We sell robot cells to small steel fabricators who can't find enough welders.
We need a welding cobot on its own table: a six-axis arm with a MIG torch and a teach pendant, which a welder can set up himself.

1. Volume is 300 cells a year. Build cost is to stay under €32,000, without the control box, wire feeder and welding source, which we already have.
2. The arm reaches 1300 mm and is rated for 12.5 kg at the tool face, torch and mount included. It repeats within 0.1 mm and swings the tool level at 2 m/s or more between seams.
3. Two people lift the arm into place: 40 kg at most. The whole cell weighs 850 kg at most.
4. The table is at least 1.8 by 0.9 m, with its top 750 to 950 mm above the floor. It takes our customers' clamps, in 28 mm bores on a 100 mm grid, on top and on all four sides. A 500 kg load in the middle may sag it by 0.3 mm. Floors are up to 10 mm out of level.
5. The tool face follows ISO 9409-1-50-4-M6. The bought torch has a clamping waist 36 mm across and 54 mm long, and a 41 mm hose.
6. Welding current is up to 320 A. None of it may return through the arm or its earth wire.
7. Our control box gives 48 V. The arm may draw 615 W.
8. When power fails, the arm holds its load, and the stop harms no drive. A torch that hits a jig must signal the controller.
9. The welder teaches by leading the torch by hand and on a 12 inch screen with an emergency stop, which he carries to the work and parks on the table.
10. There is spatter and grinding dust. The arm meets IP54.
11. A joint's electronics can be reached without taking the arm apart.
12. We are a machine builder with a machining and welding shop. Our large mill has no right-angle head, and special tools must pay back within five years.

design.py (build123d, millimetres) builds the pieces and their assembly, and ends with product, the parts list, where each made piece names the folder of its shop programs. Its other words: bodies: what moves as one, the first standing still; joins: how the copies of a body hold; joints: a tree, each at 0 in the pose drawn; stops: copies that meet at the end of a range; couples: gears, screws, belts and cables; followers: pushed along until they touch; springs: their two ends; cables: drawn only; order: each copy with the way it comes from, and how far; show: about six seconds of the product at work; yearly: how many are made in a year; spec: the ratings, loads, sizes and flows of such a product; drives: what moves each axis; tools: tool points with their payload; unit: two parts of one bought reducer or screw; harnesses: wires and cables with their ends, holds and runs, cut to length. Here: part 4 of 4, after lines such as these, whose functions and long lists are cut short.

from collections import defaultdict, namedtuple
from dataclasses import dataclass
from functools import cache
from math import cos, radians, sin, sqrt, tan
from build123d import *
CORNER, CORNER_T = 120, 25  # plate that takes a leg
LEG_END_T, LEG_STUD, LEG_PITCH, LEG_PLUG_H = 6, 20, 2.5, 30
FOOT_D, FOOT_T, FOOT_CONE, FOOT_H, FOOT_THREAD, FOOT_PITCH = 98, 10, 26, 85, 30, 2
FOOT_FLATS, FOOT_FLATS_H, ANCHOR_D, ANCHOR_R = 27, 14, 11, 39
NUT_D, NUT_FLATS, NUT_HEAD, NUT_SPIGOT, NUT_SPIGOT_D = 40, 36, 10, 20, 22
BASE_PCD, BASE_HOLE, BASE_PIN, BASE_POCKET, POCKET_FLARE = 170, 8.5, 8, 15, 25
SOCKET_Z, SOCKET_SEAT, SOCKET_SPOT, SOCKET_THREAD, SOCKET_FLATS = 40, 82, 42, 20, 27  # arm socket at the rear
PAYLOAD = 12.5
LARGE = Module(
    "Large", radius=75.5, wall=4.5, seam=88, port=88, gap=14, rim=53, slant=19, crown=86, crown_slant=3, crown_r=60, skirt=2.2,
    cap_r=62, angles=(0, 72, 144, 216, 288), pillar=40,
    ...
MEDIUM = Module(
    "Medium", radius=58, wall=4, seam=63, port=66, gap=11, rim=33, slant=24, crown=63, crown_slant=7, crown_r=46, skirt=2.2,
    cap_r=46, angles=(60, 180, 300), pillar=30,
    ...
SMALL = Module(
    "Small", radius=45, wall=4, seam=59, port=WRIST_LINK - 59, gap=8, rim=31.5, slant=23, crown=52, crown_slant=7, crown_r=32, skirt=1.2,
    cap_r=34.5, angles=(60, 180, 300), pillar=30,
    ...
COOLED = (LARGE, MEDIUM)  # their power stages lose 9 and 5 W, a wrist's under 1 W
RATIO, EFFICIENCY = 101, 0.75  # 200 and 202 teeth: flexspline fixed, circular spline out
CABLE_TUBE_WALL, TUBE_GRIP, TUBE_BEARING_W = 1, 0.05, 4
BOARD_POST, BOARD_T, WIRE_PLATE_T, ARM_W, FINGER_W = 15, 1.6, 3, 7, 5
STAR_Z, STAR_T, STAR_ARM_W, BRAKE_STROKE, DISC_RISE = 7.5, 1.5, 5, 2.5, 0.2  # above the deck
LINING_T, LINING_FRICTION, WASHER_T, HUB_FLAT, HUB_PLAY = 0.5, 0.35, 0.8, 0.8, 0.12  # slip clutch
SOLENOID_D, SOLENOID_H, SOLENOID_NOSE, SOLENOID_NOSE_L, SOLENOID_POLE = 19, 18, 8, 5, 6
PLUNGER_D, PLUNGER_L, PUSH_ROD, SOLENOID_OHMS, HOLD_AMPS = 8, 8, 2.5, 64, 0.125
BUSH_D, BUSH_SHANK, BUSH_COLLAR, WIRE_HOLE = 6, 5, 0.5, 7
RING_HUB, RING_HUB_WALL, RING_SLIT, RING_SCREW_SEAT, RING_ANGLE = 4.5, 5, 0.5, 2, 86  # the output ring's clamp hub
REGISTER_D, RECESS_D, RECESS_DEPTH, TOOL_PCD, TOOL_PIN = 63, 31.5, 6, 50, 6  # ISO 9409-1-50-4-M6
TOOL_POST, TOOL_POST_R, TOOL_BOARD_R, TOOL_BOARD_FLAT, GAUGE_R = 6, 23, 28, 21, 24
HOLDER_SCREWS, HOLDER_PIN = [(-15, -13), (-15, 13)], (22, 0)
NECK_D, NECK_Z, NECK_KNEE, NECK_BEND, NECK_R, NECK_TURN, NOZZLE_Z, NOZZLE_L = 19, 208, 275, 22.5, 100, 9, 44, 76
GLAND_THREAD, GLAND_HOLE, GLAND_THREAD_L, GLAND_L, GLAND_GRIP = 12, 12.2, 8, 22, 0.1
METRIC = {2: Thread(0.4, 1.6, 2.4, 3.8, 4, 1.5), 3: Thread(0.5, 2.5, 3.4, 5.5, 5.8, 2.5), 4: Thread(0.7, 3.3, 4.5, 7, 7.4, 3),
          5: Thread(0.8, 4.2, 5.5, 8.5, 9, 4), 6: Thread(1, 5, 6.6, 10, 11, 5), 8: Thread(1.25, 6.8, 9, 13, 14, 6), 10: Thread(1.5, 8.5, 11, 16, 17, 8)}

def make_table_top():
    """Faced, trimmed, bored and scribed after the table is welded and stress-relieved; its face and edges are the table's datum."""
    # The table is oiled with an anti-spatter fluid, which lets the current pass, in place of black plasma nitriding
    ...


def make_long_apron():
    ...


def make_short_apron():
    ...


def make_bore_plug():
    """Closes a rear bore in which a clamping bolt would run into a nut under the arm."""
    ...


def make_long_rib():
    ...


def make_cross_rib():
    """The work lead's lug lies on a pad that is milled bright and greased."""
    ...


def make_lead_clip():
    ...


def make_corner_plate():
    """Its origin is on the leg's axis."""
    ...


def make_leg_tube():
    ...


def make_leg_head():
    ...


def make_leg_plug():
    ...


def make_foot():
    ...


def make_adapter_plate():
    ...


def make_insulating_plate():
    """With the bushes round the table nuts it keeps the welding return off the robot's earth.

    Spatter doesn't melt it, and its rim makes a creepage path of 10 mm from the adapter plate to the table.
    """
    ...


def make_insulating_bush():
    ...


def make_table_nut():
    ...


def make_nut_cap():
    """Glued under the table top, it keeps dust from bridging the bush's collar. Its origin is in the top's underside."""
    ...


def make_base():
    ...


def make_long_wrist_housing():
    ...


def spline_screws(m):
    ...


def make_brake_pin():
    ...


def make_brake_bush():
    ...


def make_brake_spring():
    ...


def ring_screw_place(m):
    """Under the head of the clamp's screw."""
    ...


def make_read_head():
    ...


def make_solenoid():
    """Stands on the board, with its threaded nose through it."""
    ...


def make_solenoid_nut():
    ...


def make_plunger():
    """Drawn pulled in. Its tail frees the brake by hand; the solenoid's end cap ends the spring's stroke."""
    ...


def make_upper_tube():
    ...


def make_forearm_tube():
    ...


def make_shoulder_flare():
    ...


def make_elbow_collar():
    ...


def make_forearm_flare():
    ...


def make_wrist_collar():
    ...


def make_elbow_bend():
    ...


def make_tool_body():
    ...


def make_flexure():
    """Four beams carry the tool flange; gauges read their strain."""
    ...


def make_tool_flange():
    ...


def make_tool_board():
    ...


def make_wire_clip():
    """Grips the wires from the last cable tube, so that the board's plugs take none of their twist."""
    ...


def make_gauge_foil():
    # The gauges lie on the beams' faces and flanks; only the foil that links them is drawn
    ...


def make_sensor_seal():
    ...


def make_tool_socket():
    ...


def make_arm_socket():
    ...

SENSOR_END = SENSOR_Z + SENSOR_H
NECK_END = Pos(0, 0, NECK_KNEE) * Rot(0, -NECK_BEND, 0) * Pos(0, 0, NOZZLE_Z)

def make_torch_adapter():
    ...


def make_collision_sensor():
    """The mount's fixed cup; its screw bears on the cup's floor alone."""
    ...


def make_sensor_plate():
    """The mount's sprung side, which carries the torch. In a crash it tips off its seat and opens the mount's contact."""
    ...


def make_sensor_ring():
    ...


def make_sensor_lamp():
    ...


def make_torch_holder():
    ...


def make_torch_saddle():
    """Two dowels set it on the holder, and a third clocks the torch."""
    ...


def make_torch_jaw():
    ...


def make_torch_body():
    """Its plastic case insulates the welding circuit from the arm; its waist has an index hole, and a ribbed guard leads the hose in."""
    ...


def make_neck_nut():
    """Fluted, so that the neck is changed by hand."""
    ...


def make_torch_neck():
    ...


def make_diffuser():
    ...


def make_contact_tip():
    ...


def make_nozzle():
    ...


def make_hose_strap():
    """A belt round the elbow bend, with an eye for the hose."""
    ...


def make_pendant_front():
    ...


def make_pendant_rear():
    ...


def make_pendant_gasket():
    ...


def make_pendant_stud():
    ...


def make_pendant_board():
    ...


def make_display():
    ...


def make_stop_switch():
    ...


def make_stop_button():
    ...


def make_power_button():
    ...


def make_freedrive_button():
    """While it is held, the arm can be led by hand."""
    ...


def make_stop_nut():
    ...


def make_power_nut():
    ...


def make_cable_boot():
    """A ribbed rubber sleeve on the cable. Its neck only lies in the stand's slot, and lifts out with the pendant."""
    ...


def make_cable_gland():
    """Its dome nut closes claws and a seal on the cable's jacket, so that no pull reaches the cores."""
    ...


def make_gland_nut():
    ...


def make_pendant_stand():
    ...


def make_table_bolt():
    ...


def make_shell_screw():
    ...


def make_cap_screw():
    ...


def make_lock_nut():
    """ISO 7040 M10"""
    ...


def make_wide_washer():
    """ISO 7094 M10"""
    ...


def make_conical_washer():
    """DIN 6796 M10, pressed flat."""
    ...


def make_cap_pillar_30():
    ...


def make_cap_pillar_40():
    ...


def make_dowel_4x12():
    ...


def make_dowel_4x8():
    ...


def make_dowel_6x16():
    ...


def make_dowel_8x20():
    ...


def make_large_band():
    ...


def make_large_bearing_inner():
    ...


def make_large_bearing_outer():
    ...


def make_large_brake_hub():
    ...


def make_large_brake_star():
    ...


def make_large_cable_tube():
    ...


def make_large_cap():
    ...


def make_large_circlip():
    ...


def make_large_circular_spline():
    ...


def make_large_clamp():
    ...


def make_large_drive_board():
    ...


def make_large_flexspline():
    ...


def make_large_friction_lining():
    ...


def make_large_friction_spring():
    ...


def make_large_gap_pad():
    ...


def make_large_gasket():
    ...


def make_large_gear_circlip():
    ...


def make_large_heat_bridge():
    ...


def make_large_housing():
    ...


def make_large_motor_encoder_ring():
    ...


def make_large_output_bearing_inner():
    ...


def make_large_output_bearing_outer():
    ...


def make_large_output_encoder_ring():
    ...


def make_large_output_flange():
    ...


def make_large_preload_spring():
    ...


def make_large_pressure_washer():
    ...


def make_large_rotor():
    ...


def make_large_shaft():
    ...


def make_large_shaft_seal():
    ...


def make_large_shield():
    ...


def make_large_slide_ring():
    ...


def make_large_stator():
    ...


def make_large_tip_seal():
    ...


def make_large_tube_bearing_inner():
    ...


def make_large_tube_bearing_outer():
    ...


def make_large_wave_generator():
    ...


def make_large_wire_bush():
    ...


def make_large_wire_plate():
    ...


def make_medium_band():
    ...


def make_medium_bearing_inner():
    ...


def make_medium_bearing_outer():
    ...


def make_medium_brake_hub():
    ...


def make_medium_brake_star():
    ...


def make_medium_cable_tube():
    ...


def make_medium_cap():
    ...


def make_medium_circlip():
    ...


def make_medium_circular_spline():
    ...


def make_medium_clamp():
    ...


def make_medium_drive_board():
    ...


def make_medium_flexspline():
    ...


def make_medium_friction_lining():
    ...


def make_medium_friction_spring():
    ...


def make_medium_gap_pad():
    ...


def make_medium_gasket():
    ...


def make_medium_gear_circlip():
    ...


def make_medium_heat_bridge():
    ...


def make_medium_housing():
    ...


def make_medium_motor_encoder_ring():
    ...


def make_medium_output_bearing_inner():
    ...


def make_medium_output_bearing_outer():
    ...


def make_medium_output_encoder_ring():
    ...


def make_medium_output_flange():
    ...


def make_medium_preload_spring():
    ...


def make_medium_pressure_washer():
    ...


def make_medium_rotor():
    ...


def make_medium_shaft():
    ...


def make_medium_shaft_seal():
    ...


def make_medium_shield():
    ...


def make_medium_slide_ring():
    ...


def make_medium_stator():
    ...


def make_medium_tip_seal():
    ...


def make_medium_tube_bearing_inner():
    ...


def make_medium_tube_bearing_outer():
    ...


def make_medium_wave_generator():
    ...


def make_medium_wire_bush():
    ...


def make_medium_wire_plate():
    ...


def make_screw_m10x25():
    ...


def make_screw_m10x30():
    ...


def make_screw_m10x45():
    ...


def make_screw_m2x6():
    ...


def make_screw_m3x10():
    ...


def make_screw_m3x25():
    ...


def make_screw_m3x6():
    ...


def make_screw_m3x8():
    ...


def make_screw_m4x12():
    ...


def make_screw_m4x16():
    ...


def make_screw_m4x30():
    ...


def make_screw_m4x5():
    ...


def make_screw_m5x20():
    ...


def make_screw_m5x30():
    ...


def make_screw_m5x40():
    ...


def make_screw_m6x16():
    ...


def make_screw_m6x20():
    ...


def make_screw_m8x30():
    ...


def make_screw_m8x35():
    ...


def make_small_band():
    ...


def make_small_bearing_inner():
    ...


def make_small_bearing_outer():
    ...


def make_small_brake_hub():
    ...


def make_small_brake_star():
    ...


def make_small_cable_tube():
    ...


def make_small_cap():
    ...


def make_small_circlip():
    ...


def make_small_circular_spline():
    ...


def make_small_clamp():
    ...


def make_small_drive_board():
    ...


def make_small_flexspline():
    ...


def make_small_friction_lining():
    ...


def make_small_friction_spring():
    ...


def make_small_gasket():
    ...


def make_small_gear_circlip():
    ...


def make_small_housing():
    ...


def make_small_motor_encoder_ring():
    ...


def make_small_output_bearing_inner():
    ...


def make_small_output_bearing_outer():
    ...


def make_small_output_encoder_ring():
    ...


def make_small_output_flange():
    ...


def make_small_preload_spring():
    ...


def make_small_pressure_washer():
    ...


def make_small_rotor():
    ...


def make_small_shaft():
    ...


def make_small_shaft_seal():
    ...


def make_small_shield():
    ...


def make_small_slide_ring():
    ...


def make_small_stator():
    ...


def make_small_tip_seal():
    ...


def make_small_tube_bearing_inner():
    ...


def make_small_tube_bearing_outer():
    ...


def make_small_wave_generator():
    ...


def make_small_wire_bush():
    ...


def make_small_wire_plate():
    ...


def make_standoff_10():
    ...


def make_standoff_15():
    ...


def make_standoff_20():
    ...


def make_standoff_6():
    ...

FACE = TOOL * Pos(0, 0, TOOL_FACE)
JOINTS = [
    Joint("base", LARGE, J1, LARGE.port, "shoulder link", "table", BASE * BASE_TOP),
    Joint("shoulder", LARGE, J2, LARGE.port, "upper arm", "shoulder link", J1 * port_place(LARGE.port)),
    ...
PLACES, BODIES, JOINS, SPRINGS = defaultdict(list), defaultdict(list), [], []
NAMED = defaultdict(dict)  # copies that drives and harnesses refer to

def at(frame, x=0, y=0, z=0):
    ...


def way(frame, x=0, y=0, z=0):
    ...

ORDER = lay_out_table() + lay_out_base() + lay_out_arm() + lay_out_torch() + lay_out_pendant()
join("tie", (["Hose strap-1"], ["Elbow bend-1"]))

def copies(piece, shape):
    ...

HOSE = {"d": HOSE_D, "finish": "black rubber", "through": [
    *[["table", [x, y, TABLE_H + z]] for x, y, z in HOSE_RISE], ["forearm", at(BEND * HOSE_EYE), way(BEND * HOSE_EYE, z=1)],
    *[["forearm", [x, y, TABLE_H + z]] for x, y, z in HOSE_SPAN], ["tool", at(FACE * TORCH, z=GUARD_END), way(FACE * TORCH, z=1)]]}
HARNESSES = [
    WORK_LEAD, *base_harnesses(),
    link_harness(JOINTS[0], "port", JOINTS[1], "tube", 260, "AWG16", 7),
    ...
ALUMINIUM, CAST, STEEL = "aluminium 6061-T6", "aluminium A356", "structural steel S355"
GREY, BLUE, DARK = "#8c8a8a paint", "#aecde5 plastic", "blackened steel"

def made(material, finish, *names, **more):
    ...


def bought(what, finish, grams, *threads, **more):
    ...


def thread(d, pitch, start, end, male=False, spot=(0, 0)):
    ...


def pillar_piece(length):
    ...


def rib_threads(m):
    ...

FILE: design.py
def module_pieces(m):
    gear = f"strain wave reducer unit size {m.gear}, hollow shaft, {RATIO}:1, {m.gear_peak} Nm repeated and {m.gear_limit} Nm momentary peak, with crossed roller bearing"
    motor = f"frameless servo motor {m.stator_d} x {m.stack}, 48 V, {m.kt} Nm/A rms, {m.kt * m.amps:.2f} Nm rated, {m.kt * m.peak_amps:.2f} Nm peak"
    steady = f"thin section ball bearing {m.tube_bearing}-ZZ, {m.tube_end} x {m.tube_bearing_d} x {TUBE_BEARING_W}"
    tapped = [thread(m.screw, METRIC[m.screw].pitch, m.spline1, m.gear1 - 4, spot=p) for p in spline_screws(m)]
    sized = lambda *names: [f"{m.name} {name}" for name in names]
    springy = {"material": "spring steel", "flexible": True}
    units = {
        "circular spline": bought(gear, "steel", 0.19 * m.gear_g),
        "flexspline": bought(gear, "steel", 0.07 * m.gear_g),
        "wave generator": bought(gear, "steel", 0.14 * m.gear_g),
        "output bearing inner": bought(gear, "steel", 0.24 * m.gear_g, *tapped),
        "output bearing outer": bought(gear, "steel", 0.36 * m.gear_g),
        "stator": bought(motor, "copper", 0.72 * m.motor_g),
        "rotor": bought(motor, "steel", 0.28 * m.motor_g),
        "bearing inner": {"bought": f"BEARING {m.bearing}"},
        "bearing outer": {"bought": f"BEARING {m.bearing}"},
        "tube bearing inner": bought(steady, "steel", None, material="bearing steel 100Cr6"),
        "tube bearing outer": bought(steady, "steel", None, material="bearing steel 100Cr6"),
        "shaft seal": bought(f"lip seal {m.shaft} x {m.seal_d} x {m.seal_w}", "black rubber", 2, material="rubber NBR"),
        "tip seal": bought(f"lip seal {m.tip_d} x {m.tip_d + 6} x {m.seal_w}", "black rubber", 2, material="rubber NBR"),
        "preload spring": bought(f"wave spring washer for a {m.bearing_d} bore, free height 3, 60 N", "steel", None, **springy),
        "friction spring": bought(f"disc spring {m.disc_d} x {2 * m.hub_r + 0.5} x {m.disc_t}, {m.disc_force} N", "steel", None, **springy),
        "friction lining": bought(f"friction washer {2 * m.hub_r:.0f} x {2 * m.clutch_r:.0f} x {LINING_T} for slip clutches, dry, friction {LINING_FRICTION}",
                                  "brown plastic", 0.8),
        "circlip": bought(f"circlip DIN 471 {2 * m.hub_r:.0f} x {m.clip_t}", DARK, None, **springy),
        "gear circlip": bought(f"circlip DIN 471 {m.cam_seat} x {m.cam_clip_t}", DARK, None, **springy),
        "wire bush": bought(f"split strain relief grommet for a {WIRE_HOLE} mm hole and {m.bundle} mm of wires", "black rubber", 0.3, material="rubber EPDM"),
        "motor encoder ring": bought(f"magnetic encoder ring {m.shaft + 3} x {2 * m.ring_r:.0f}, two tracks", DARK, 8),
        "output encoder ring": bought(f"absolute magnetic encoder ring {m.tube_end} x {2 * m.ring_r:.0f}, 20 bit, with clamp hub", DARK, 15,
                                      {"male": False, "d": 2, "pitch": METRIC[2].pitch, "from": at(ring_screw_place(m), z=-RING_SCREW_SEAT - RING_SLIT / 2),
                                       "to": at(ring_screw_place(m), z=-8)})}
    return {
        **made(CAST, GREY, *sized("housing"), threads=rib_threads(m)), **made("PC-ABS", BLUE, *sized("cap")),
        **made("rubber NBR", "black rubber", *sized("band")), **made("foam", "grey rubber", *sized("gasket")),
        **made("aluminium 7075-T6", "aluminium", *sized("clamp", "output flange")),
        **made(ALUMINIUM, "aluminium", *sized("shield", "cable tube", "wire plate")), **made("PTFE", "light grey plastic", *sized("slide ring")),
        **made("alloy steel 42CrMo4", "steel", *sized("shaft", "brake hub")), **made("spring steel", DARK, *sized("brake star", "pressure washer")),
        **made("FR4", "green plastic", *sized("drive board")), **{f"{m.name} {name}": unit for name, unit in units.items()}}


# The brake's spring pushes 1.5 N engaged and 3 N released; the solenoid's 5 N do not fade, since its current is regulated.
SOLENOID = (f"tubular push solenoid {SOLENOID_D} x {SOLENOID_H} with solder pins, {SOLENOID_OHMS} ohm, holds 5 N at {HOLD_AMPS} A "
            f"({HOLD_AMPS ** 2 * SOLENOID_OHMS:g} W), pulls in with 6 N over {BRAKE_STROKE} mm on a 0.1 s pulse of 48 V")
COLLISION = "torch collision mount 78 x 30, spring centred, with lamp, lead and a break contact of 24 V 0.1 A"
NECK = "water-cooled MIG torch neck 22.5 degrees, 400 A, keyed to its body"
STOP = "emergency stop switch 16 mm, two break contacts, 24 V 1 A"

PIECES = {
    **made(STEEL, DARK, "Table top", "Long apron", "Short apron", "Bore plug", "Long rib", "Cross rib"),
    **made(STEEL, DARK, "Corner plate", threads=[thread(LEG_STUD, LEG_PITCH, 0, CORNER_T)]),
    **made(STEEL, "#26262a paint", "Leg tube"),
    **made(STEEL, "#26262a paint", "Leg head", threads=[thread(LEG_STUD, LEG_PITCH, LEG_END_T + 4, LEG_END_T + CORNER_T, True)]),
    **made(STEEL, "#26262a paint", "Leg plug", threads=[thread(FOOT_THREAD, FOOT_PITCH, 0, LEG_PLUG_H)]),
    **made("free-cutting steel 11SMnPb30", "zinc steel", "Foot", threads=[thread(FOOT_THREAD, FOOT_PITCH, FOOT_CONE + FOOT_FLATS_H, FOOT_H, True)]),
    **made("steel C45", DARK, "Table nut"),
    **made("phenolic laminate", "black plastic", "Insulating plate"),
    **made("phenolic laminate", "brown plastic", "Insulating bush"),
    **made(ALUMINIUM, "aluminium", "Adapter plate", "Base", "Upper tube", "Forearm tube", "Shoulder flare", "Elbow collar", "Forearm flare",
           "Wrist collar", "Tool body", "Torch saddle", "Torch jaw"),
    **made("aluminium 7075-T6", "aluminium", "Flexure", "Tool flange"),
    **made(ALUMINIUM, "black anodised", "Torch adapter", "Torch holder"),
    **made(CAST, GREY, "Long wrist housing", threads=rib_threads(SMALL)), **made(CAST, GREY, "Elbow bend"),
    **made("alloy steel 42CrMo4", "steel", "Brake pin"),
    **made("phosphor bronze", "bronze", "Brake bush"),
    **pillar_piece(LARGE.pillar), **pillar_piece(MEDIUM.pillar),
    **made(ALUMINIUM, "aluminium", *[f"{m.name} heat bridge" for m in COOLED]),
    **made("silicone", "grey rubber", *[f"{m.name} gap pad" for m in COOLED]),
    **made("spring steel", "steel", "Brake spring"),
    **made("FR4", "green plastic", "Tool board", "Pendant board"),
    **made("PC-ABS", BLUE, "Pendant front"),
    **made("PC-ABS", "dark grey plastic", "Pendant rear"),
    **made("foam", "grey rubber", "Pendant gasket"),
    **made("acetal (POM)", "black plastic", "Pendant stud"),
    **made(STEEL, "dark grey paint", "Pendant stand"),
    **module_pieces(LARGE), **module_pieces(MEDIUM), **module_pieces(SMALL),
    "Read head": bought("magnetic encoder read head 3.3 V, SPI", "black plastic", 0.1),
    "Solenoid": bought(SOLENOID, "zinc steel", 31, thread(SOLENOID_NOSE, 0.75, 0, -SOLENOID_NOSE_L, True)),
    "Plunger": bought(SOLENOID, "steel", 4),
    "Solenoid nut": bought(f"panel nut M{SOLENOID_NOSE} x 0.75", "nickel", 1.3, thread(SOLENOID_NOSE, 0.75, 0, -3)),
    "Gauge foil": bought("strain gauge foil, six half bridges of 1000 ohm, with leads", "#c8862c plastic", 1),
    "Sensor seal": {"bought": "ORING 78x2"},
    "Tool socket": bought("M8 panel socket, 8 pins, with leads", "nickel", 5, thread(8, 1, 0, -7, True)),
    "Arm socket": bought("M23 panel socket, 6 pins, 28 A, with O-ring and leads", "nickel", 50, thread(SOCKET_THREAD, 1.5, 0, -12, True)),
    "Collision sensor": bought(COLLISION, "black paint", 160),
    "Sensor lamp": bought(COLLISION, "#2f8f5b plastic", 0.2),
    "Sensor plate": bought(COLLISION, "black paint", 180, *[thread(8, 1.25, SENSOR_END, SENSOR_END - 14, spot=p) for p in HOLDER_SCREWS]),
    "Sensor ring": bought(COLLISION, "aluminium", 16),
    "Torch body": bought("water-cooled MIG machine torch body, 400 A", "black plastic", 620, thread(22, 1.5, NECK_Z, NECK_Z + 10, True)),
    "Torch neck": bought(NECK, "black plastic", 190, {"male": True, "d": 20, "pitch": 1, "from": at(NECK_END), "to": at(NECK_END, z=12)}),
    "Neck nut": bought(NECK, "nickel", 35, thread(22, 1.5, NECK_Z, NECK_Z + 14)),
    "Diffuser": bought(NECK, "brass", 28, thread(6, 1, 42, 30)),
    "Contact tip": bought("contact tip M6 for 1.2 mm wire", "copper", 21, thread(6, 1, 42, 34, True)),
    "Nozzle": bought("gas nozzle 26 x 76, conical", "#a98a68 paint", 110, thread(20, 1, 0, 14), material="copper"),
    "Hose strap": bought("hose strap with an eye for a 41 mm hose", "black rubber", 20, material="rubber EPDM"),
    "Display": bought("12.1 inch touch display 1280 x 800 with serial link, 12 V 9 W", "#3a3836 plastic", 620),
    "Stop switch": bought(STOP, "#e8c11c plastic", 14, thread(16, 1, 0, -8, True)),
    "Stop button": bought(STOP, "#c8352c plastic", 6),
    "Stop nut": bought("panel nut M16 x 1", "black plastic", 0.5, thread(16, 1, 0, -3)),
    "Power button": bought("sealed push button 12 mm, 24 V 0.1 A", "stainless steel", 8, thread(12, 0.75, 0, -8, True)),
    "Freedrive button": bought("sealed push button 12 mm, black, 24 V 0.1 A", "black plastic", 5, thread(12, 0.75, 0, -8, True)),
    "Power nut": bought("panel nut M12 x 0.75", "nickel", 2, thread(12, 0.75, 0, -3)),
    "Cable boot": bought("strain relief boot for a 6 mm cable", "black rubber", 4, material="rubber EPDM"),
    "Cable gland": {"bought": f"GLAND M{GLAND_THREAD}", "finish": "black plastic"},
    "Gland nut": bought(f"lock nut M{GLAND_THREAD} x 1.5 for a cable gland", "nickel", 2, thread(GLAND_THREAD, 1.5, 0, -3)),
    "Table bolt": bought("countersunk socket screw M16 x 60, ISO 10642", DARK, 105, thread(16, 2, -9, -60, True)),
    "Nut cap": bought(f"silicone end cap for {NUT_D} mm, cut to length", "grey rubber", 7.7, material="silicone"),
    "Shell screw": {"bought": "TAPPING 2.9x9.5"},
    "Cap screw": bought("sealing socket screw M3 x 6, rubber under its head", "stainless steel", 0.7, thread(3, 0.5, 0, -6, True)),
    "Lock nut": {"bought": "ISO7040 M10"},
    "Wide washer": bought("plain washer ISO 7094 M10", "zinc steel", 19),
    "Conical washer": bought("conical washer DIN 6796 M10", "zinc steel", 6.5),
    "Wire clip": bought(f"nylon P clip for {SMALL.bundle} mm of wires and an M3 screw", "white plastic", 0.2, material="PA6"),
    "Lead clip": bought("rubber-lined P clip for a 16 mm cable", "zinc steel", 12),
    # The screws of gears and clamps are class 12.9; all screws and standoffs in the arm are set with a medium thread locker.
    **{name: {"bought": name.replace("Screw", "ISO4762"), "finish": "zinc steel"} for name in PLACES if name.startswith("Screw")},
    **{name: {"bought": name.replace("Dowel", "ISO2338")} for name in PLACES if name.startswith("Dowel")},
    **{f"Standoff {n}": bought(f"hexagon standoff M3 x {n}, male and female", "nickel", 0.3 + 0.15 * n, thread(3, 0.5, 0, -5, True),
                               thread(3, 0.5, n, max(n - 7, 0.8))) for n in (TOOL_POST, SMALL.post, BOARD_POST, LARGE.post)},
}


def hinges(j):
    """The axis itself, its motor, and its brake's star, plunger and pin. At base and shoulder the housing turns and the output stands."""
    on, moves = (j.output, j.housing) if j.size is LARGE else (j.housing, j.output)
    axis = {"at": at(j.frame), "axis": way(j.frame, z=1)}
    stroke = {"type": "slide", "on": j.housing, "at": at(j.frame, *j.size.pin, j.size.deck), "axis": axis["axis"], "range": [0, BRAKE_STROKE]}
    return [{"name": j.name, "type": "hinge", "on": on, "moves": moves, **axis, "range": [-360, 360]},
            {"name": f"{j.name} motor", "type": "hinge", "on": j.housing, "moves": f"{j.name} rotor", **axis},
            {"name": f"{j.name} brake slip", "type": "hinge", "on": f"{j.name} rotor", "moves": f"{j.name} brake star", **axis,
             "holds_by": [NAMED[j.name]["lining"], NAMED[j.name]["star"]]},
            {"name": f"{j.name} brake", "moves": f"{j.name} brake plunger", **stroke},
            {"name": f"{j.name} brake catch", "moves": f"{j.name} brake pin", **stroke}]


def pose(*angles):
    return {j.name: angle for j, angle in zip(JOINTS, angles)}


APPROACH, RETRACT = (2, -32, 35, 23, -12, 10), (-21, 20, -17, 2, -13, -20)
SEAM = [(2.8, -34.4, 30.2, 16.4, -11, 8.1), (-1.1, -28.6, 22.5, 16.3, -7.5, 6.8), (-5.7, -23.6, 16.4, 16.7, -3.8, 5.9),
        (-10.9, -19.8, 11.6, 17.2, 0.2, 5.2), (-25.5, -10.3, -1.1, 2.4, -13.9, -11.7), (-19, 14.6, -23.8, -7.7, -11.1, -24.5)]

if __name__ == "__main__":
    assembly = Compound(children=[
        *copies("Table top", make_table_top()),  # Table top
        *copies("Long rib", make_long_rib()),  # Long rib
        *copies("Cross rib", make_cross_rib()),  # Cross rib
        *copies("Long apron", make_long_apron()),  # Long apron
        *copies("Bore plug", make_bore_plug()),  # Bore plug
        *copies("Short apron", make_short_apron()),  # Short apron
        *copies("Corner plate", make_corner_plate()),  # Corner plate
        *copies("Leg tube", make_leg_tube()),  # Leg tube
        *copies("Leg head", make_leg_head()),  # Leg head
        *copies("Leg plug", make_leg_plug()),  # Leg plug
        *copies("Foot", make_foot()),  # Foot
        *copies("Adapter plate", make_adapter_plate()),  # Adapter plate
        *copies("Table bolt", make_table_bolt()),  # Table bolt
        *copies("Insulating plate", make_insulating_plate()),  # Insulating plate
        *copies("Insulating bush", make_insulating_bush()),  # Insulating bush
        *copies("Table nut", make_table_nut()),  # Table nut
        *copies("Nut cap", make_nut_cap()),  # Nut cap
        *copies("Dowel 8x20", make_dowel_8x20()),  # Dowel 8x20
        *copies("Wide washer", make_wide_washer()),  # Wide washer
        *copies("Conical washer", make_conical_washer()),  # Conical washer
        *copies("Screw M10x30", make_screw_m10x30()),  # Screw M10x30
        *copies("Lock nut", make_lock_nut()),  # Lock nut
        *copies("Lead clip", make_lead_clip()),  # Lead clip
        *copies("Screw M6x16", make_screw_m6x16()),  # Screw M6x16
        *copies("Base", make_base()),  # Base
        *copies("Arm socket", make_arm_socket()),  # Arm socket
        *copies("Screw M4x5", make_screw_m4x5()),  # Screw M4x5
        *copies("Screw M8x35", make_screw_m8x35()),  # Screw M8x35
        *copies("Large housing", make_large_housing()),  # Large housing
        *copies("Large stator", make_large_stator()),  # Large stator
        *copies("Large rotor", make_large_rotor()),  # Large rotor
        *copies("Large shaft", make_large_shaft()),  # Large shaft
        *copies("Large bearing inner", make_large_bearing_inner()),  # Large bearing inner
        *copies("Large bearing outer", make_large_bearing_outer()),  # Large bearing outer
        *copies("Large brake hub", make_large_brake_hub()),  # Large brake hub
        *copies("Large pressure washer", make_large_pressure_washer()),  # Large pressure washer
        *copies("Large circlip", make_large_circlip()),  # Large circlip
        *copies("Large friction lining", make_large_friction_lining()),  # Large friction lining
        *copies("Large friction spring", make_large_friction_spring()),  # Large friction spring
        *copies("Large brake star", make_large_brake_star()),  # Large brake star
        *copies("Large motor encoder ring", make_large_motor_encoder_ring()),  # Large motor encoder ring
        *copies("Brake bush", make_brake_bush()),  # Brake bush
        *copies("Brake pin", make_brake_pin()),  # Brake pin
        *copies("Large shield", make_large_shield()),  # Large shield
        *copies("Large shaft seal", make_large_shaft_seal()),  # Large shaft seal
        *copies("Large preload spring", make_large_preload_spring()),  # Large preload spring
        *copies("Large flexspline", make_large_flexspline()),  # Large flexspline
        *copies("Large wave generator", make_large_wave_generator()),  # Large wave generator
        *copies("Large gear circlip", make_large_gear_circlip()),  # Large gear circlip
        *copies("Large circular spline", make_large_circular_spline()),  # Large circular spline
        *copies("Large output bearing outer", make_large_output_bearing_outer()),  # Large output bearing outer
        *copies("Large output bearing inner", make_large_output_bearing_inner()),  # Large output bearing inner
        *copies("Screw M5x40", make_screw_m5x40()),  # Screw M5x40
        *copies("Large output flange", make_large_output_flange()),  # Large output flange
        *copies("Large slide ring", make_large_slide_ring()),  # Large slide ring
        *copies("Large cable tube", make_large_cable_tube()),  # Large cable tube
        *copies("Large tip seal", make_large_tip_seal()),  # Large tip seal
        *copies("Large tube bearing inner", make_large_tube_bearing_inner()),  # Large tube bearing inner
        *copies("Large tube bearing outer", make_large_tube_bearing_outer()),  # Large tube bearing outer
        *copies("Large output encoder ring", make_large_output_encoder_ring()),  # Large output encoder ring
        *copies("Screw M2x6", make_screw_m2x6()),  # Screw M2x6
        *copies("Brake spring", make_brake_spring()),  # Brake spring
        *copies("Solenoid", make_solenoid()),  # Solenoid
        *copies("Plunger", make_plunger()),  # Plunger
        *copies("Solenoid nut", make_solenoid_nut()),  # Solenoid nut
        *copies("Large heat bridge", make_large_heat_bridge()),  # Large heat bridge
        *copies("Large gap pad", make_large_gap_pad()),  # Large gap pad
        *copies("Cap pillar 40", make_cap_pillar_40()),  # Cap pillar 40
        *copies("Large drive board", make_large_drive_board()),  # Large drive board
        *copies("Read head", make_read_head()),  # Read head
        *copies("Standoff 15", make_standoff_15()),  # Standoff 15
        *copies("Standoff 20", make_standoff_20()),  # Standoff 20
        *copies("Large wire plate", make_large_wire_plate()),  # Large wire plate
        *copies("Screw M3x8", make_screw_m3x8()),  # Screw M3x8
        *copies("Standoff 6", make_standoff_6()),  # Standoff 6
        *copies("Large wire bush", make_large_wire_bush()),  # Large wire bush
        *copies("Large clamp", make_large_clamp()),  # Large clamp
        *copies("Screw M5x20", make_screw_m5x20()),  # Screw M5x20
        *copies("Large band", make_large_band()),  # Large band
        *copies("Shoulder flare", make_shoulder_flare()),  # Shoulder flare
        *copies("Upper tube", make_upper_tube()),  # Upper tube
        *copies("Elbow collar", make_elbow_collar()),  # Elbow collar
        *copies("Dowel 4x12", make_dowel_4x12()),  # Dowel 4x12
        *copies("Medium housing", make_medium_housing()),  # Medium housing
        *copies("Medium stator", make_medium_stator()),  # Medium stator
        *copies("Medium rotor", make_medium_rotor()),  # Medium rotor
        *copies("Medium shaft", make_medium_shaft()),  # Medium shaft
        *copies("Medium bearing inner", make_medium_bearing_inner()),  # Medium bearing inner
        *copies("Medium bearing outer", make_medium_bearing_outer()),  # Medium bearing outer
        *copies("Medium brake hub", make_medium_brake_hub()),  # Medium brake hub
        *copies("Medium pressure washer", make_medium_pressure_washer()),  # Medium pressure washer
        *copies("Medium circlip", make_medium_circlip()),  # Medium circlip
        *copies("Medium friction lining", make_medium_friction_lining()),  # Medium friction lining
        *copies("Medium friction spring", make_medium_friction_spring()),  # Medium friction spring
        *copies("Medium brake star", make_medium_brake_star()),  # Medium brake star
        *copies("Medium motor encoder ring", make_medium_motor_encoder_ring()),  # Medium motor encoder ring
        *copies("Medium shield", make_medium_shield()),  # Medium shield
        *copies("Medium shaft seal", make_medium_shaft_seal()),  # Medium shaft seal
        *copies("Medium preload spring", make_medium_preload_spring()),  # Medium preload spring
        *copies("Medium flexspline", make_medium_flexspline()),  # Medium flexspline
        *copies("Medium wave generator", make_medium_wave_generator()),  # Medium wave generator
        *copies("Medium gear circlip", make_medium_gear_circlip()),  # Medium gear circlip
        *copies("Medium circular spline", make_medium_circular_spline()),  # Medium circular spline
        *copies("Medium output bearing outer", make_medium_output_bearing_outer()),  # Medium output bearing outer
        *copies("Medium output bearing inner", make_medium_output_bearing_inner()),  # Medium output bearing inner
        *copies("Screw M4x30", make_screw_m4x30()),  # Screw M4x30
        *copies("Medium output flange", make_medium_output_flange()),  # Medium output flange
        *copies("Medium slide ring", make_medium_slide_ring()),  # Medium slide ring
        *copies("Medium cable tube", make_medium_cable_tube()),  # Medium cable tube
        *copies("Medium tip seal", make_medium_tip_seal()),  # Medium tip seal
        *copies("Medium tube bearing inner", make_medium_tube_bearing_inner()),  # Medium tube bearing inner
        *copies("Medium tube bearing outer", make_medium_tube_bearing_outer()),  # Medium tube bearing outer
        *copies("Medium output encoder ring", make_medium_output_encoder_ring()),  # Medium output encoder ring
        *copies("Medium heat bridge", make_medium_heat_bridge()),  # Medium heat bridge
        *copies("Medium gap pad", make_medium_gap_pad()),  # Medium gap pad
        *copies("Cap pillar 30", make_cap_pillar_30()),  # Cap pillar 30
        *copies("Medium drive board", make_medium_drive_board()),  # Medium drive board
        *copies("Standoff 10", make_standoff_10()),  # Standoff 10
        *copies("Medium wire plate", make_medium_wire_plate()),  # Medium wire plate
        *copies("Medium wire bush", make_medium_wire_bush()),  # Medium wire bush
        *copies("Medium clamp", make_medium_clamp()),  # Medium clamp
        *copies("Screw M4x12", make_screw_m4x12()),  # Screw M4x12
        *copies("Medium band", make_medium_band()),  # Medium band
        *copies("Elbow bend", make_elbow_bend()),  # Elbow bend
        *copies("Forearm flare", make_forearm_flare()),  # Forearm flare
        *copies("Forearm tube", make_forearm_tube()),  # Forearm tube
        *copies("Wrist collar", make_wrist_collar()),  # Wrist collar
        *copies("Dowel 4x8", make_dowel_4x8()),  # Dowel 4x8
        *copies("Small housing", make_small_housing()),  # Small housing
        *copies("Small stator", make_small_stator()),  # Small stator
        *copies("Small rotor", make_small_rotor()),  # Small rotor
        *copies("Small shaft", make_small_shaft()),  # Small shaft
        *copies("Small bearing inner", make_small_bearing_inner()),  # Small bearing inner
        *copies("Small bearing outer", make_small_bearing_outer()),  # Small bearing outer
        *copies("Small brake hub", make_small_brake_hub()),  # Small brake hub
        *copies("Small pressure washer", make_small_pressure_washer()),  # Small pressure washer
        *copies("Small circlip", make_small_circlip()),  # Small circlip
        *copies("Small friction lining", make_small_friction_lining()),  # Small friction lining
        *copies("Small friction spring", make_small_friction_spring()),  # Small friction spring
        *copies("Small brake star", make_small_brake_star()),  # Small brake star
        *copies("Small motor encoder ring", make_small_motor_encoder_ring()),  # Small motor encoder ring
        *copies("Small shield", make_small_shield()),  # Small shield
        *copies("Small shaft seal", make_small_shaft_seal()),  # Small shaft seal
        *copies("Small preload spring", make_small_preload_spring()),  # Small preload spring
        *copies("Small flexspline", make_small_flexspline()),  # Small flexspline
        *copies("Small wave generator", make_small_wave_generator()),  # Small wave generator
        *copies("Small gear circlip", make_small_gear_circlip()),  # Small gear circlip
        *copies("Small circular spline", make_small_circular_spline()),  # Small circular spline
        *copies("Small output bearing outer", make_small_output_bearing_outer()),  # Small output bearing outer
        *copies("Small output bearing inner", make_small_output_bearing_inner()),  # Small output bearing inner
        *copies("Screw M3x25", make_screw_m3x25()),  # Screw M3x25
        *copies("Small output flange", make_small_output_flange()),  # Small output flange
        *copies("Small slide ring", make_small_slide_ring()),  # Small slide ring
        *copies("Small cable tube", make_small_cable_tube()),  # Small cable tube
        *copies("Small tip seal", make_small_tip_seal()),  # Small tip seal
        *copies("Small tube bearing inner", make_small_tube_bearing_inner()),  # Small tube bearing inner
        *copies("Small tube bearing outer", make_small_tube_bearing_outer()),  # Small tube bearing outer
        *copies("Small output encoder ring", make_small_output_encoder_ring()),  # Small output encoder ring
        *copies("Small drive board", make_small_drive_board()),  # Small drive board
        *copies("Small wire plate", make_small_wire_plate()),  # Small wire plate
        *copies("Small wire bush", make_small_wire_bush()),  # Small wire bush
        *copies("Small clamp", make_small_clamp()),  # Small clamp
        *copies("Screw M3x10", make_screw_m3x10()),  # Screw M3x10
        *copies("Small band", make_small_band()),  # Small band
        *copies("Long wrist housing", make_long_wrist_housing()),  # Long wrist housing
        *copies("Tool flange", make_tool_flange()),  # Tool flange
        *copies("Flexure", make_flexure()),  # Flexure
        *copies("Gauge foil", make_gauge_foil()),  # Gauge foil
        *copies("Tool body", make_tool_body()),  # Tool body
        *copies("Sensor seal", make_sensor_seal()),  # Sensor seal
        *copies("Screw M4x16", make_screw_m4x16()),  # Screw M4x16
        *copies("Tool board", make_tool_board()),  # Tool board
        *copies("Screw M3x6", make_screw_m3x6()),  # Screw M3x6
        *copies("Wire clip", make_wire_clip()),  # Wire clip
        *copies("Tool socket", make_tool_socket()),  # Tool socket
        *copies("Large gasket", make_large_gasket()),  # Large gasket
        *copies("Large cap", make_large_cap()),  # Large cap
        *copies("Cap screw", make_cap_screw()),  # Cap screw
        *copies("Medium gasket", make_medium_gasket()),  # Medium gasket
        *copies("Medium cap", make_medium_cap()),  # Medium cap
        *copies("Small gasket", make_small_gasket()),  # Small gasket
        *copies("Small cap", make_small_cap()),  # Small cap
        *copies("Torch adapter", make_torch_adapter()),  # Torch adapter
        *copies("Collision sensor", make_collision_sensor()),  # Collision sensor
        *copies("Sensor ring", make_sensor_ring()),  # Sensor ring
        *copies("Sensor plate", make_sensor_plate()),  # Sensor plate
        *copies("Torch holder", make_torch_holder()),  # Torch holder
        *copies("Sensor lamp", make_sensor_lamp()),  # Sensor lamp
        *copies("Dowel 6x16", make_dowel_6x16()),  # Dowel 6x16
        *copies("Torch saddle", make_torch_saddle()),  # Torch saddle
        *copies("Torch jaw", make_torch_jaw()),  # Torch jaw
        *copies("Torch body", make_torch_body()),  # Torch body
        *copies("Torch neck", make_torch_neck()),  # Torch neck
        *copies("Neck nut", make_neck_nut()),  # Neck nut
        *copies("Diffuser", make_diffuser()),  # Diffuser
        *copies("Contact tip", make_contact_tip()),  # Contact tip
        *copies("Nozzle", make_nozzle()),  # Nozzle
        *copies("Screw M6x20", make_screw_m6x20()),  # Screw M6x20
        *copies("Screw M10x25", make_screw_m10x25()),  # Screw M10x25
        *copies("Screw M8x30", make_screw_m8x30()),  # Screw M8x30
        *copies("Screw M5x30", make_screw_m5x30()),  # Screw M5x30
        *copies("Hose strap", make_hose_strap()),  # Hose strap
        *copies("Pendant stand", make_pendant_stand()),  # Pendant stand
        *copies("Pendant front", make_pendant_front()),  # Pendant front
        *copies("Pendant rear", make_pendant_rear()),  # Pendant rear
        *copies("Display", make_display()),  # Display
        *copies("Pendant gasket", make_pendant_gasket()),  # Pendant gasket
        *copies("Stop switch", make_stop_switch()),  # Stop switch
        *copies("Stop button", make_stop_button()),  # Stop button
        *copies("Power button", make_power_button()),  # Power button
        *copies("Freedrive button", make_freedrive_button()),  # Freedrive button
        *copies("Stop nut", make_stop_nut()),  # Stop nut
        *copies("Power nut", make_power_nut()),  # Power nut
        *copies("Pendant board", make_pendant_board()),  # Pendant board
        *copies("Cable gland", make_cable_gland()),  # Cable gland
        *copies("Gland nut", make_gland_nut()),  # Gland nut
        *copies("Pendant stud", make_pendant_stud()),  # Pendant stud
        *copies("Cable boot", make_cable_boot()),  # Cable boot
        *copies("Screw M10x45", make_screw_m10x45()),  # Screw M10x45
        *copies("Shell screw", make_shell_screw()),  # Shell screw
    ])

product = {
    "name": "Welding cobot on a welding table",
    "yearly": 300,
    "pieces": PIECES,
    "bodies": dict(BODIES),
    "joins": JOINS,
    # Each module turns 360 degrees each way; the controller keeps the arm off the table and off itself (the elbow to about 160).
    "joints": [hinge for j in JOINTS for hinge in hinges(j)],
    "couples": [{"follows": f"{j.name} motor", "drive": j.name, "ratio": -RATIO if j.size is LARGE else RATIO, "unit": True,
                 "between": [NAMED[j.name]["cam"], NAMED[j.name]["hat" if j.size is LARGE else "ring_gear"]]} for j in JOINTS],
    "followers": [{"joint": f"{j.name} brake catch", "between": [NAMED[j.name]["pin"], NAMED[j.name]["plunger"]], "toward": 1} for j in JOINTS],
    # What motors, boards and gears give; the controller's own limits are about 330, 150 and 55 N m, and 615 W in all.
    "drives": [*[{"joint": j.name, "by": [NAMED[j.name]["stator"], NAMED[j.name]["rotor"]], "rated": j.size.rated, "peak": j.size.peak,
                  "speed": j.size.speed, "brake": True} for j in JOINTS],
               *[{"joint": f"{j.name} brake", "by": [NAMED[j.name]["coil"], NAMED[j.name]["plunger"]], "rated": 5, "peak": 6, "speed": 150}
                 for j in JOINTS]],
    "stops": [{"joint": f"{j.name} brake", "at": end, "between": [NAMED[j.name]["plunger"], NAMED[j.name]["coil"]]}
              for j in JOINTS for end in (0, BRAKE_STROKE)],
    "springs": SPRINGS,
    # The rated 12.5 kg include the 2.5 kg of torch and mount; here they come on top of them
    "tools": [{"on": "Tool flange-1", "at": at(FACE), "payload_kg": PAYLOAD}],
    "harnesses": HARNESSES,
    "cables": [HOSE],
    "order": ORDER,
    "show": [{"move": pose(*APPROACH), "seconds": 1}, {"move": pose(*SEAM[0]), "seconds": 0.4},
             *[{"move": pose(*angles), "seconds": 0.65, "steady": True} for angles in SEAM[1:]],
             {"move": pose(*RETRACT), "seconds": 0.4}, {"move": pose(0, 0, 0, 0, 0, 0), "seconds": 0.9},
             {"move": {f"{j.name} brake": BRAKE_STROKE for j in JOINTS}, "seconds": 0.2}],
    # The arm weighs 33.5 kg; table (688 kg), adapter plate, torch and pendant (9 kg) are estimates.
    "spec": {"grams": 730500, "volts": 48, "watts": 615, "ip": 54, "mates": [["Base-1", f"PCD {BASE_PCD}"], ["Tool flange-1", f"PCD {TOOL_PCD}"]],
             "loads": [{"on": "Tool flange-1", "newtons": round(9.81 * PAYLOAD), "way": [0, 0, -1], "at": at(FACE)}]},
}
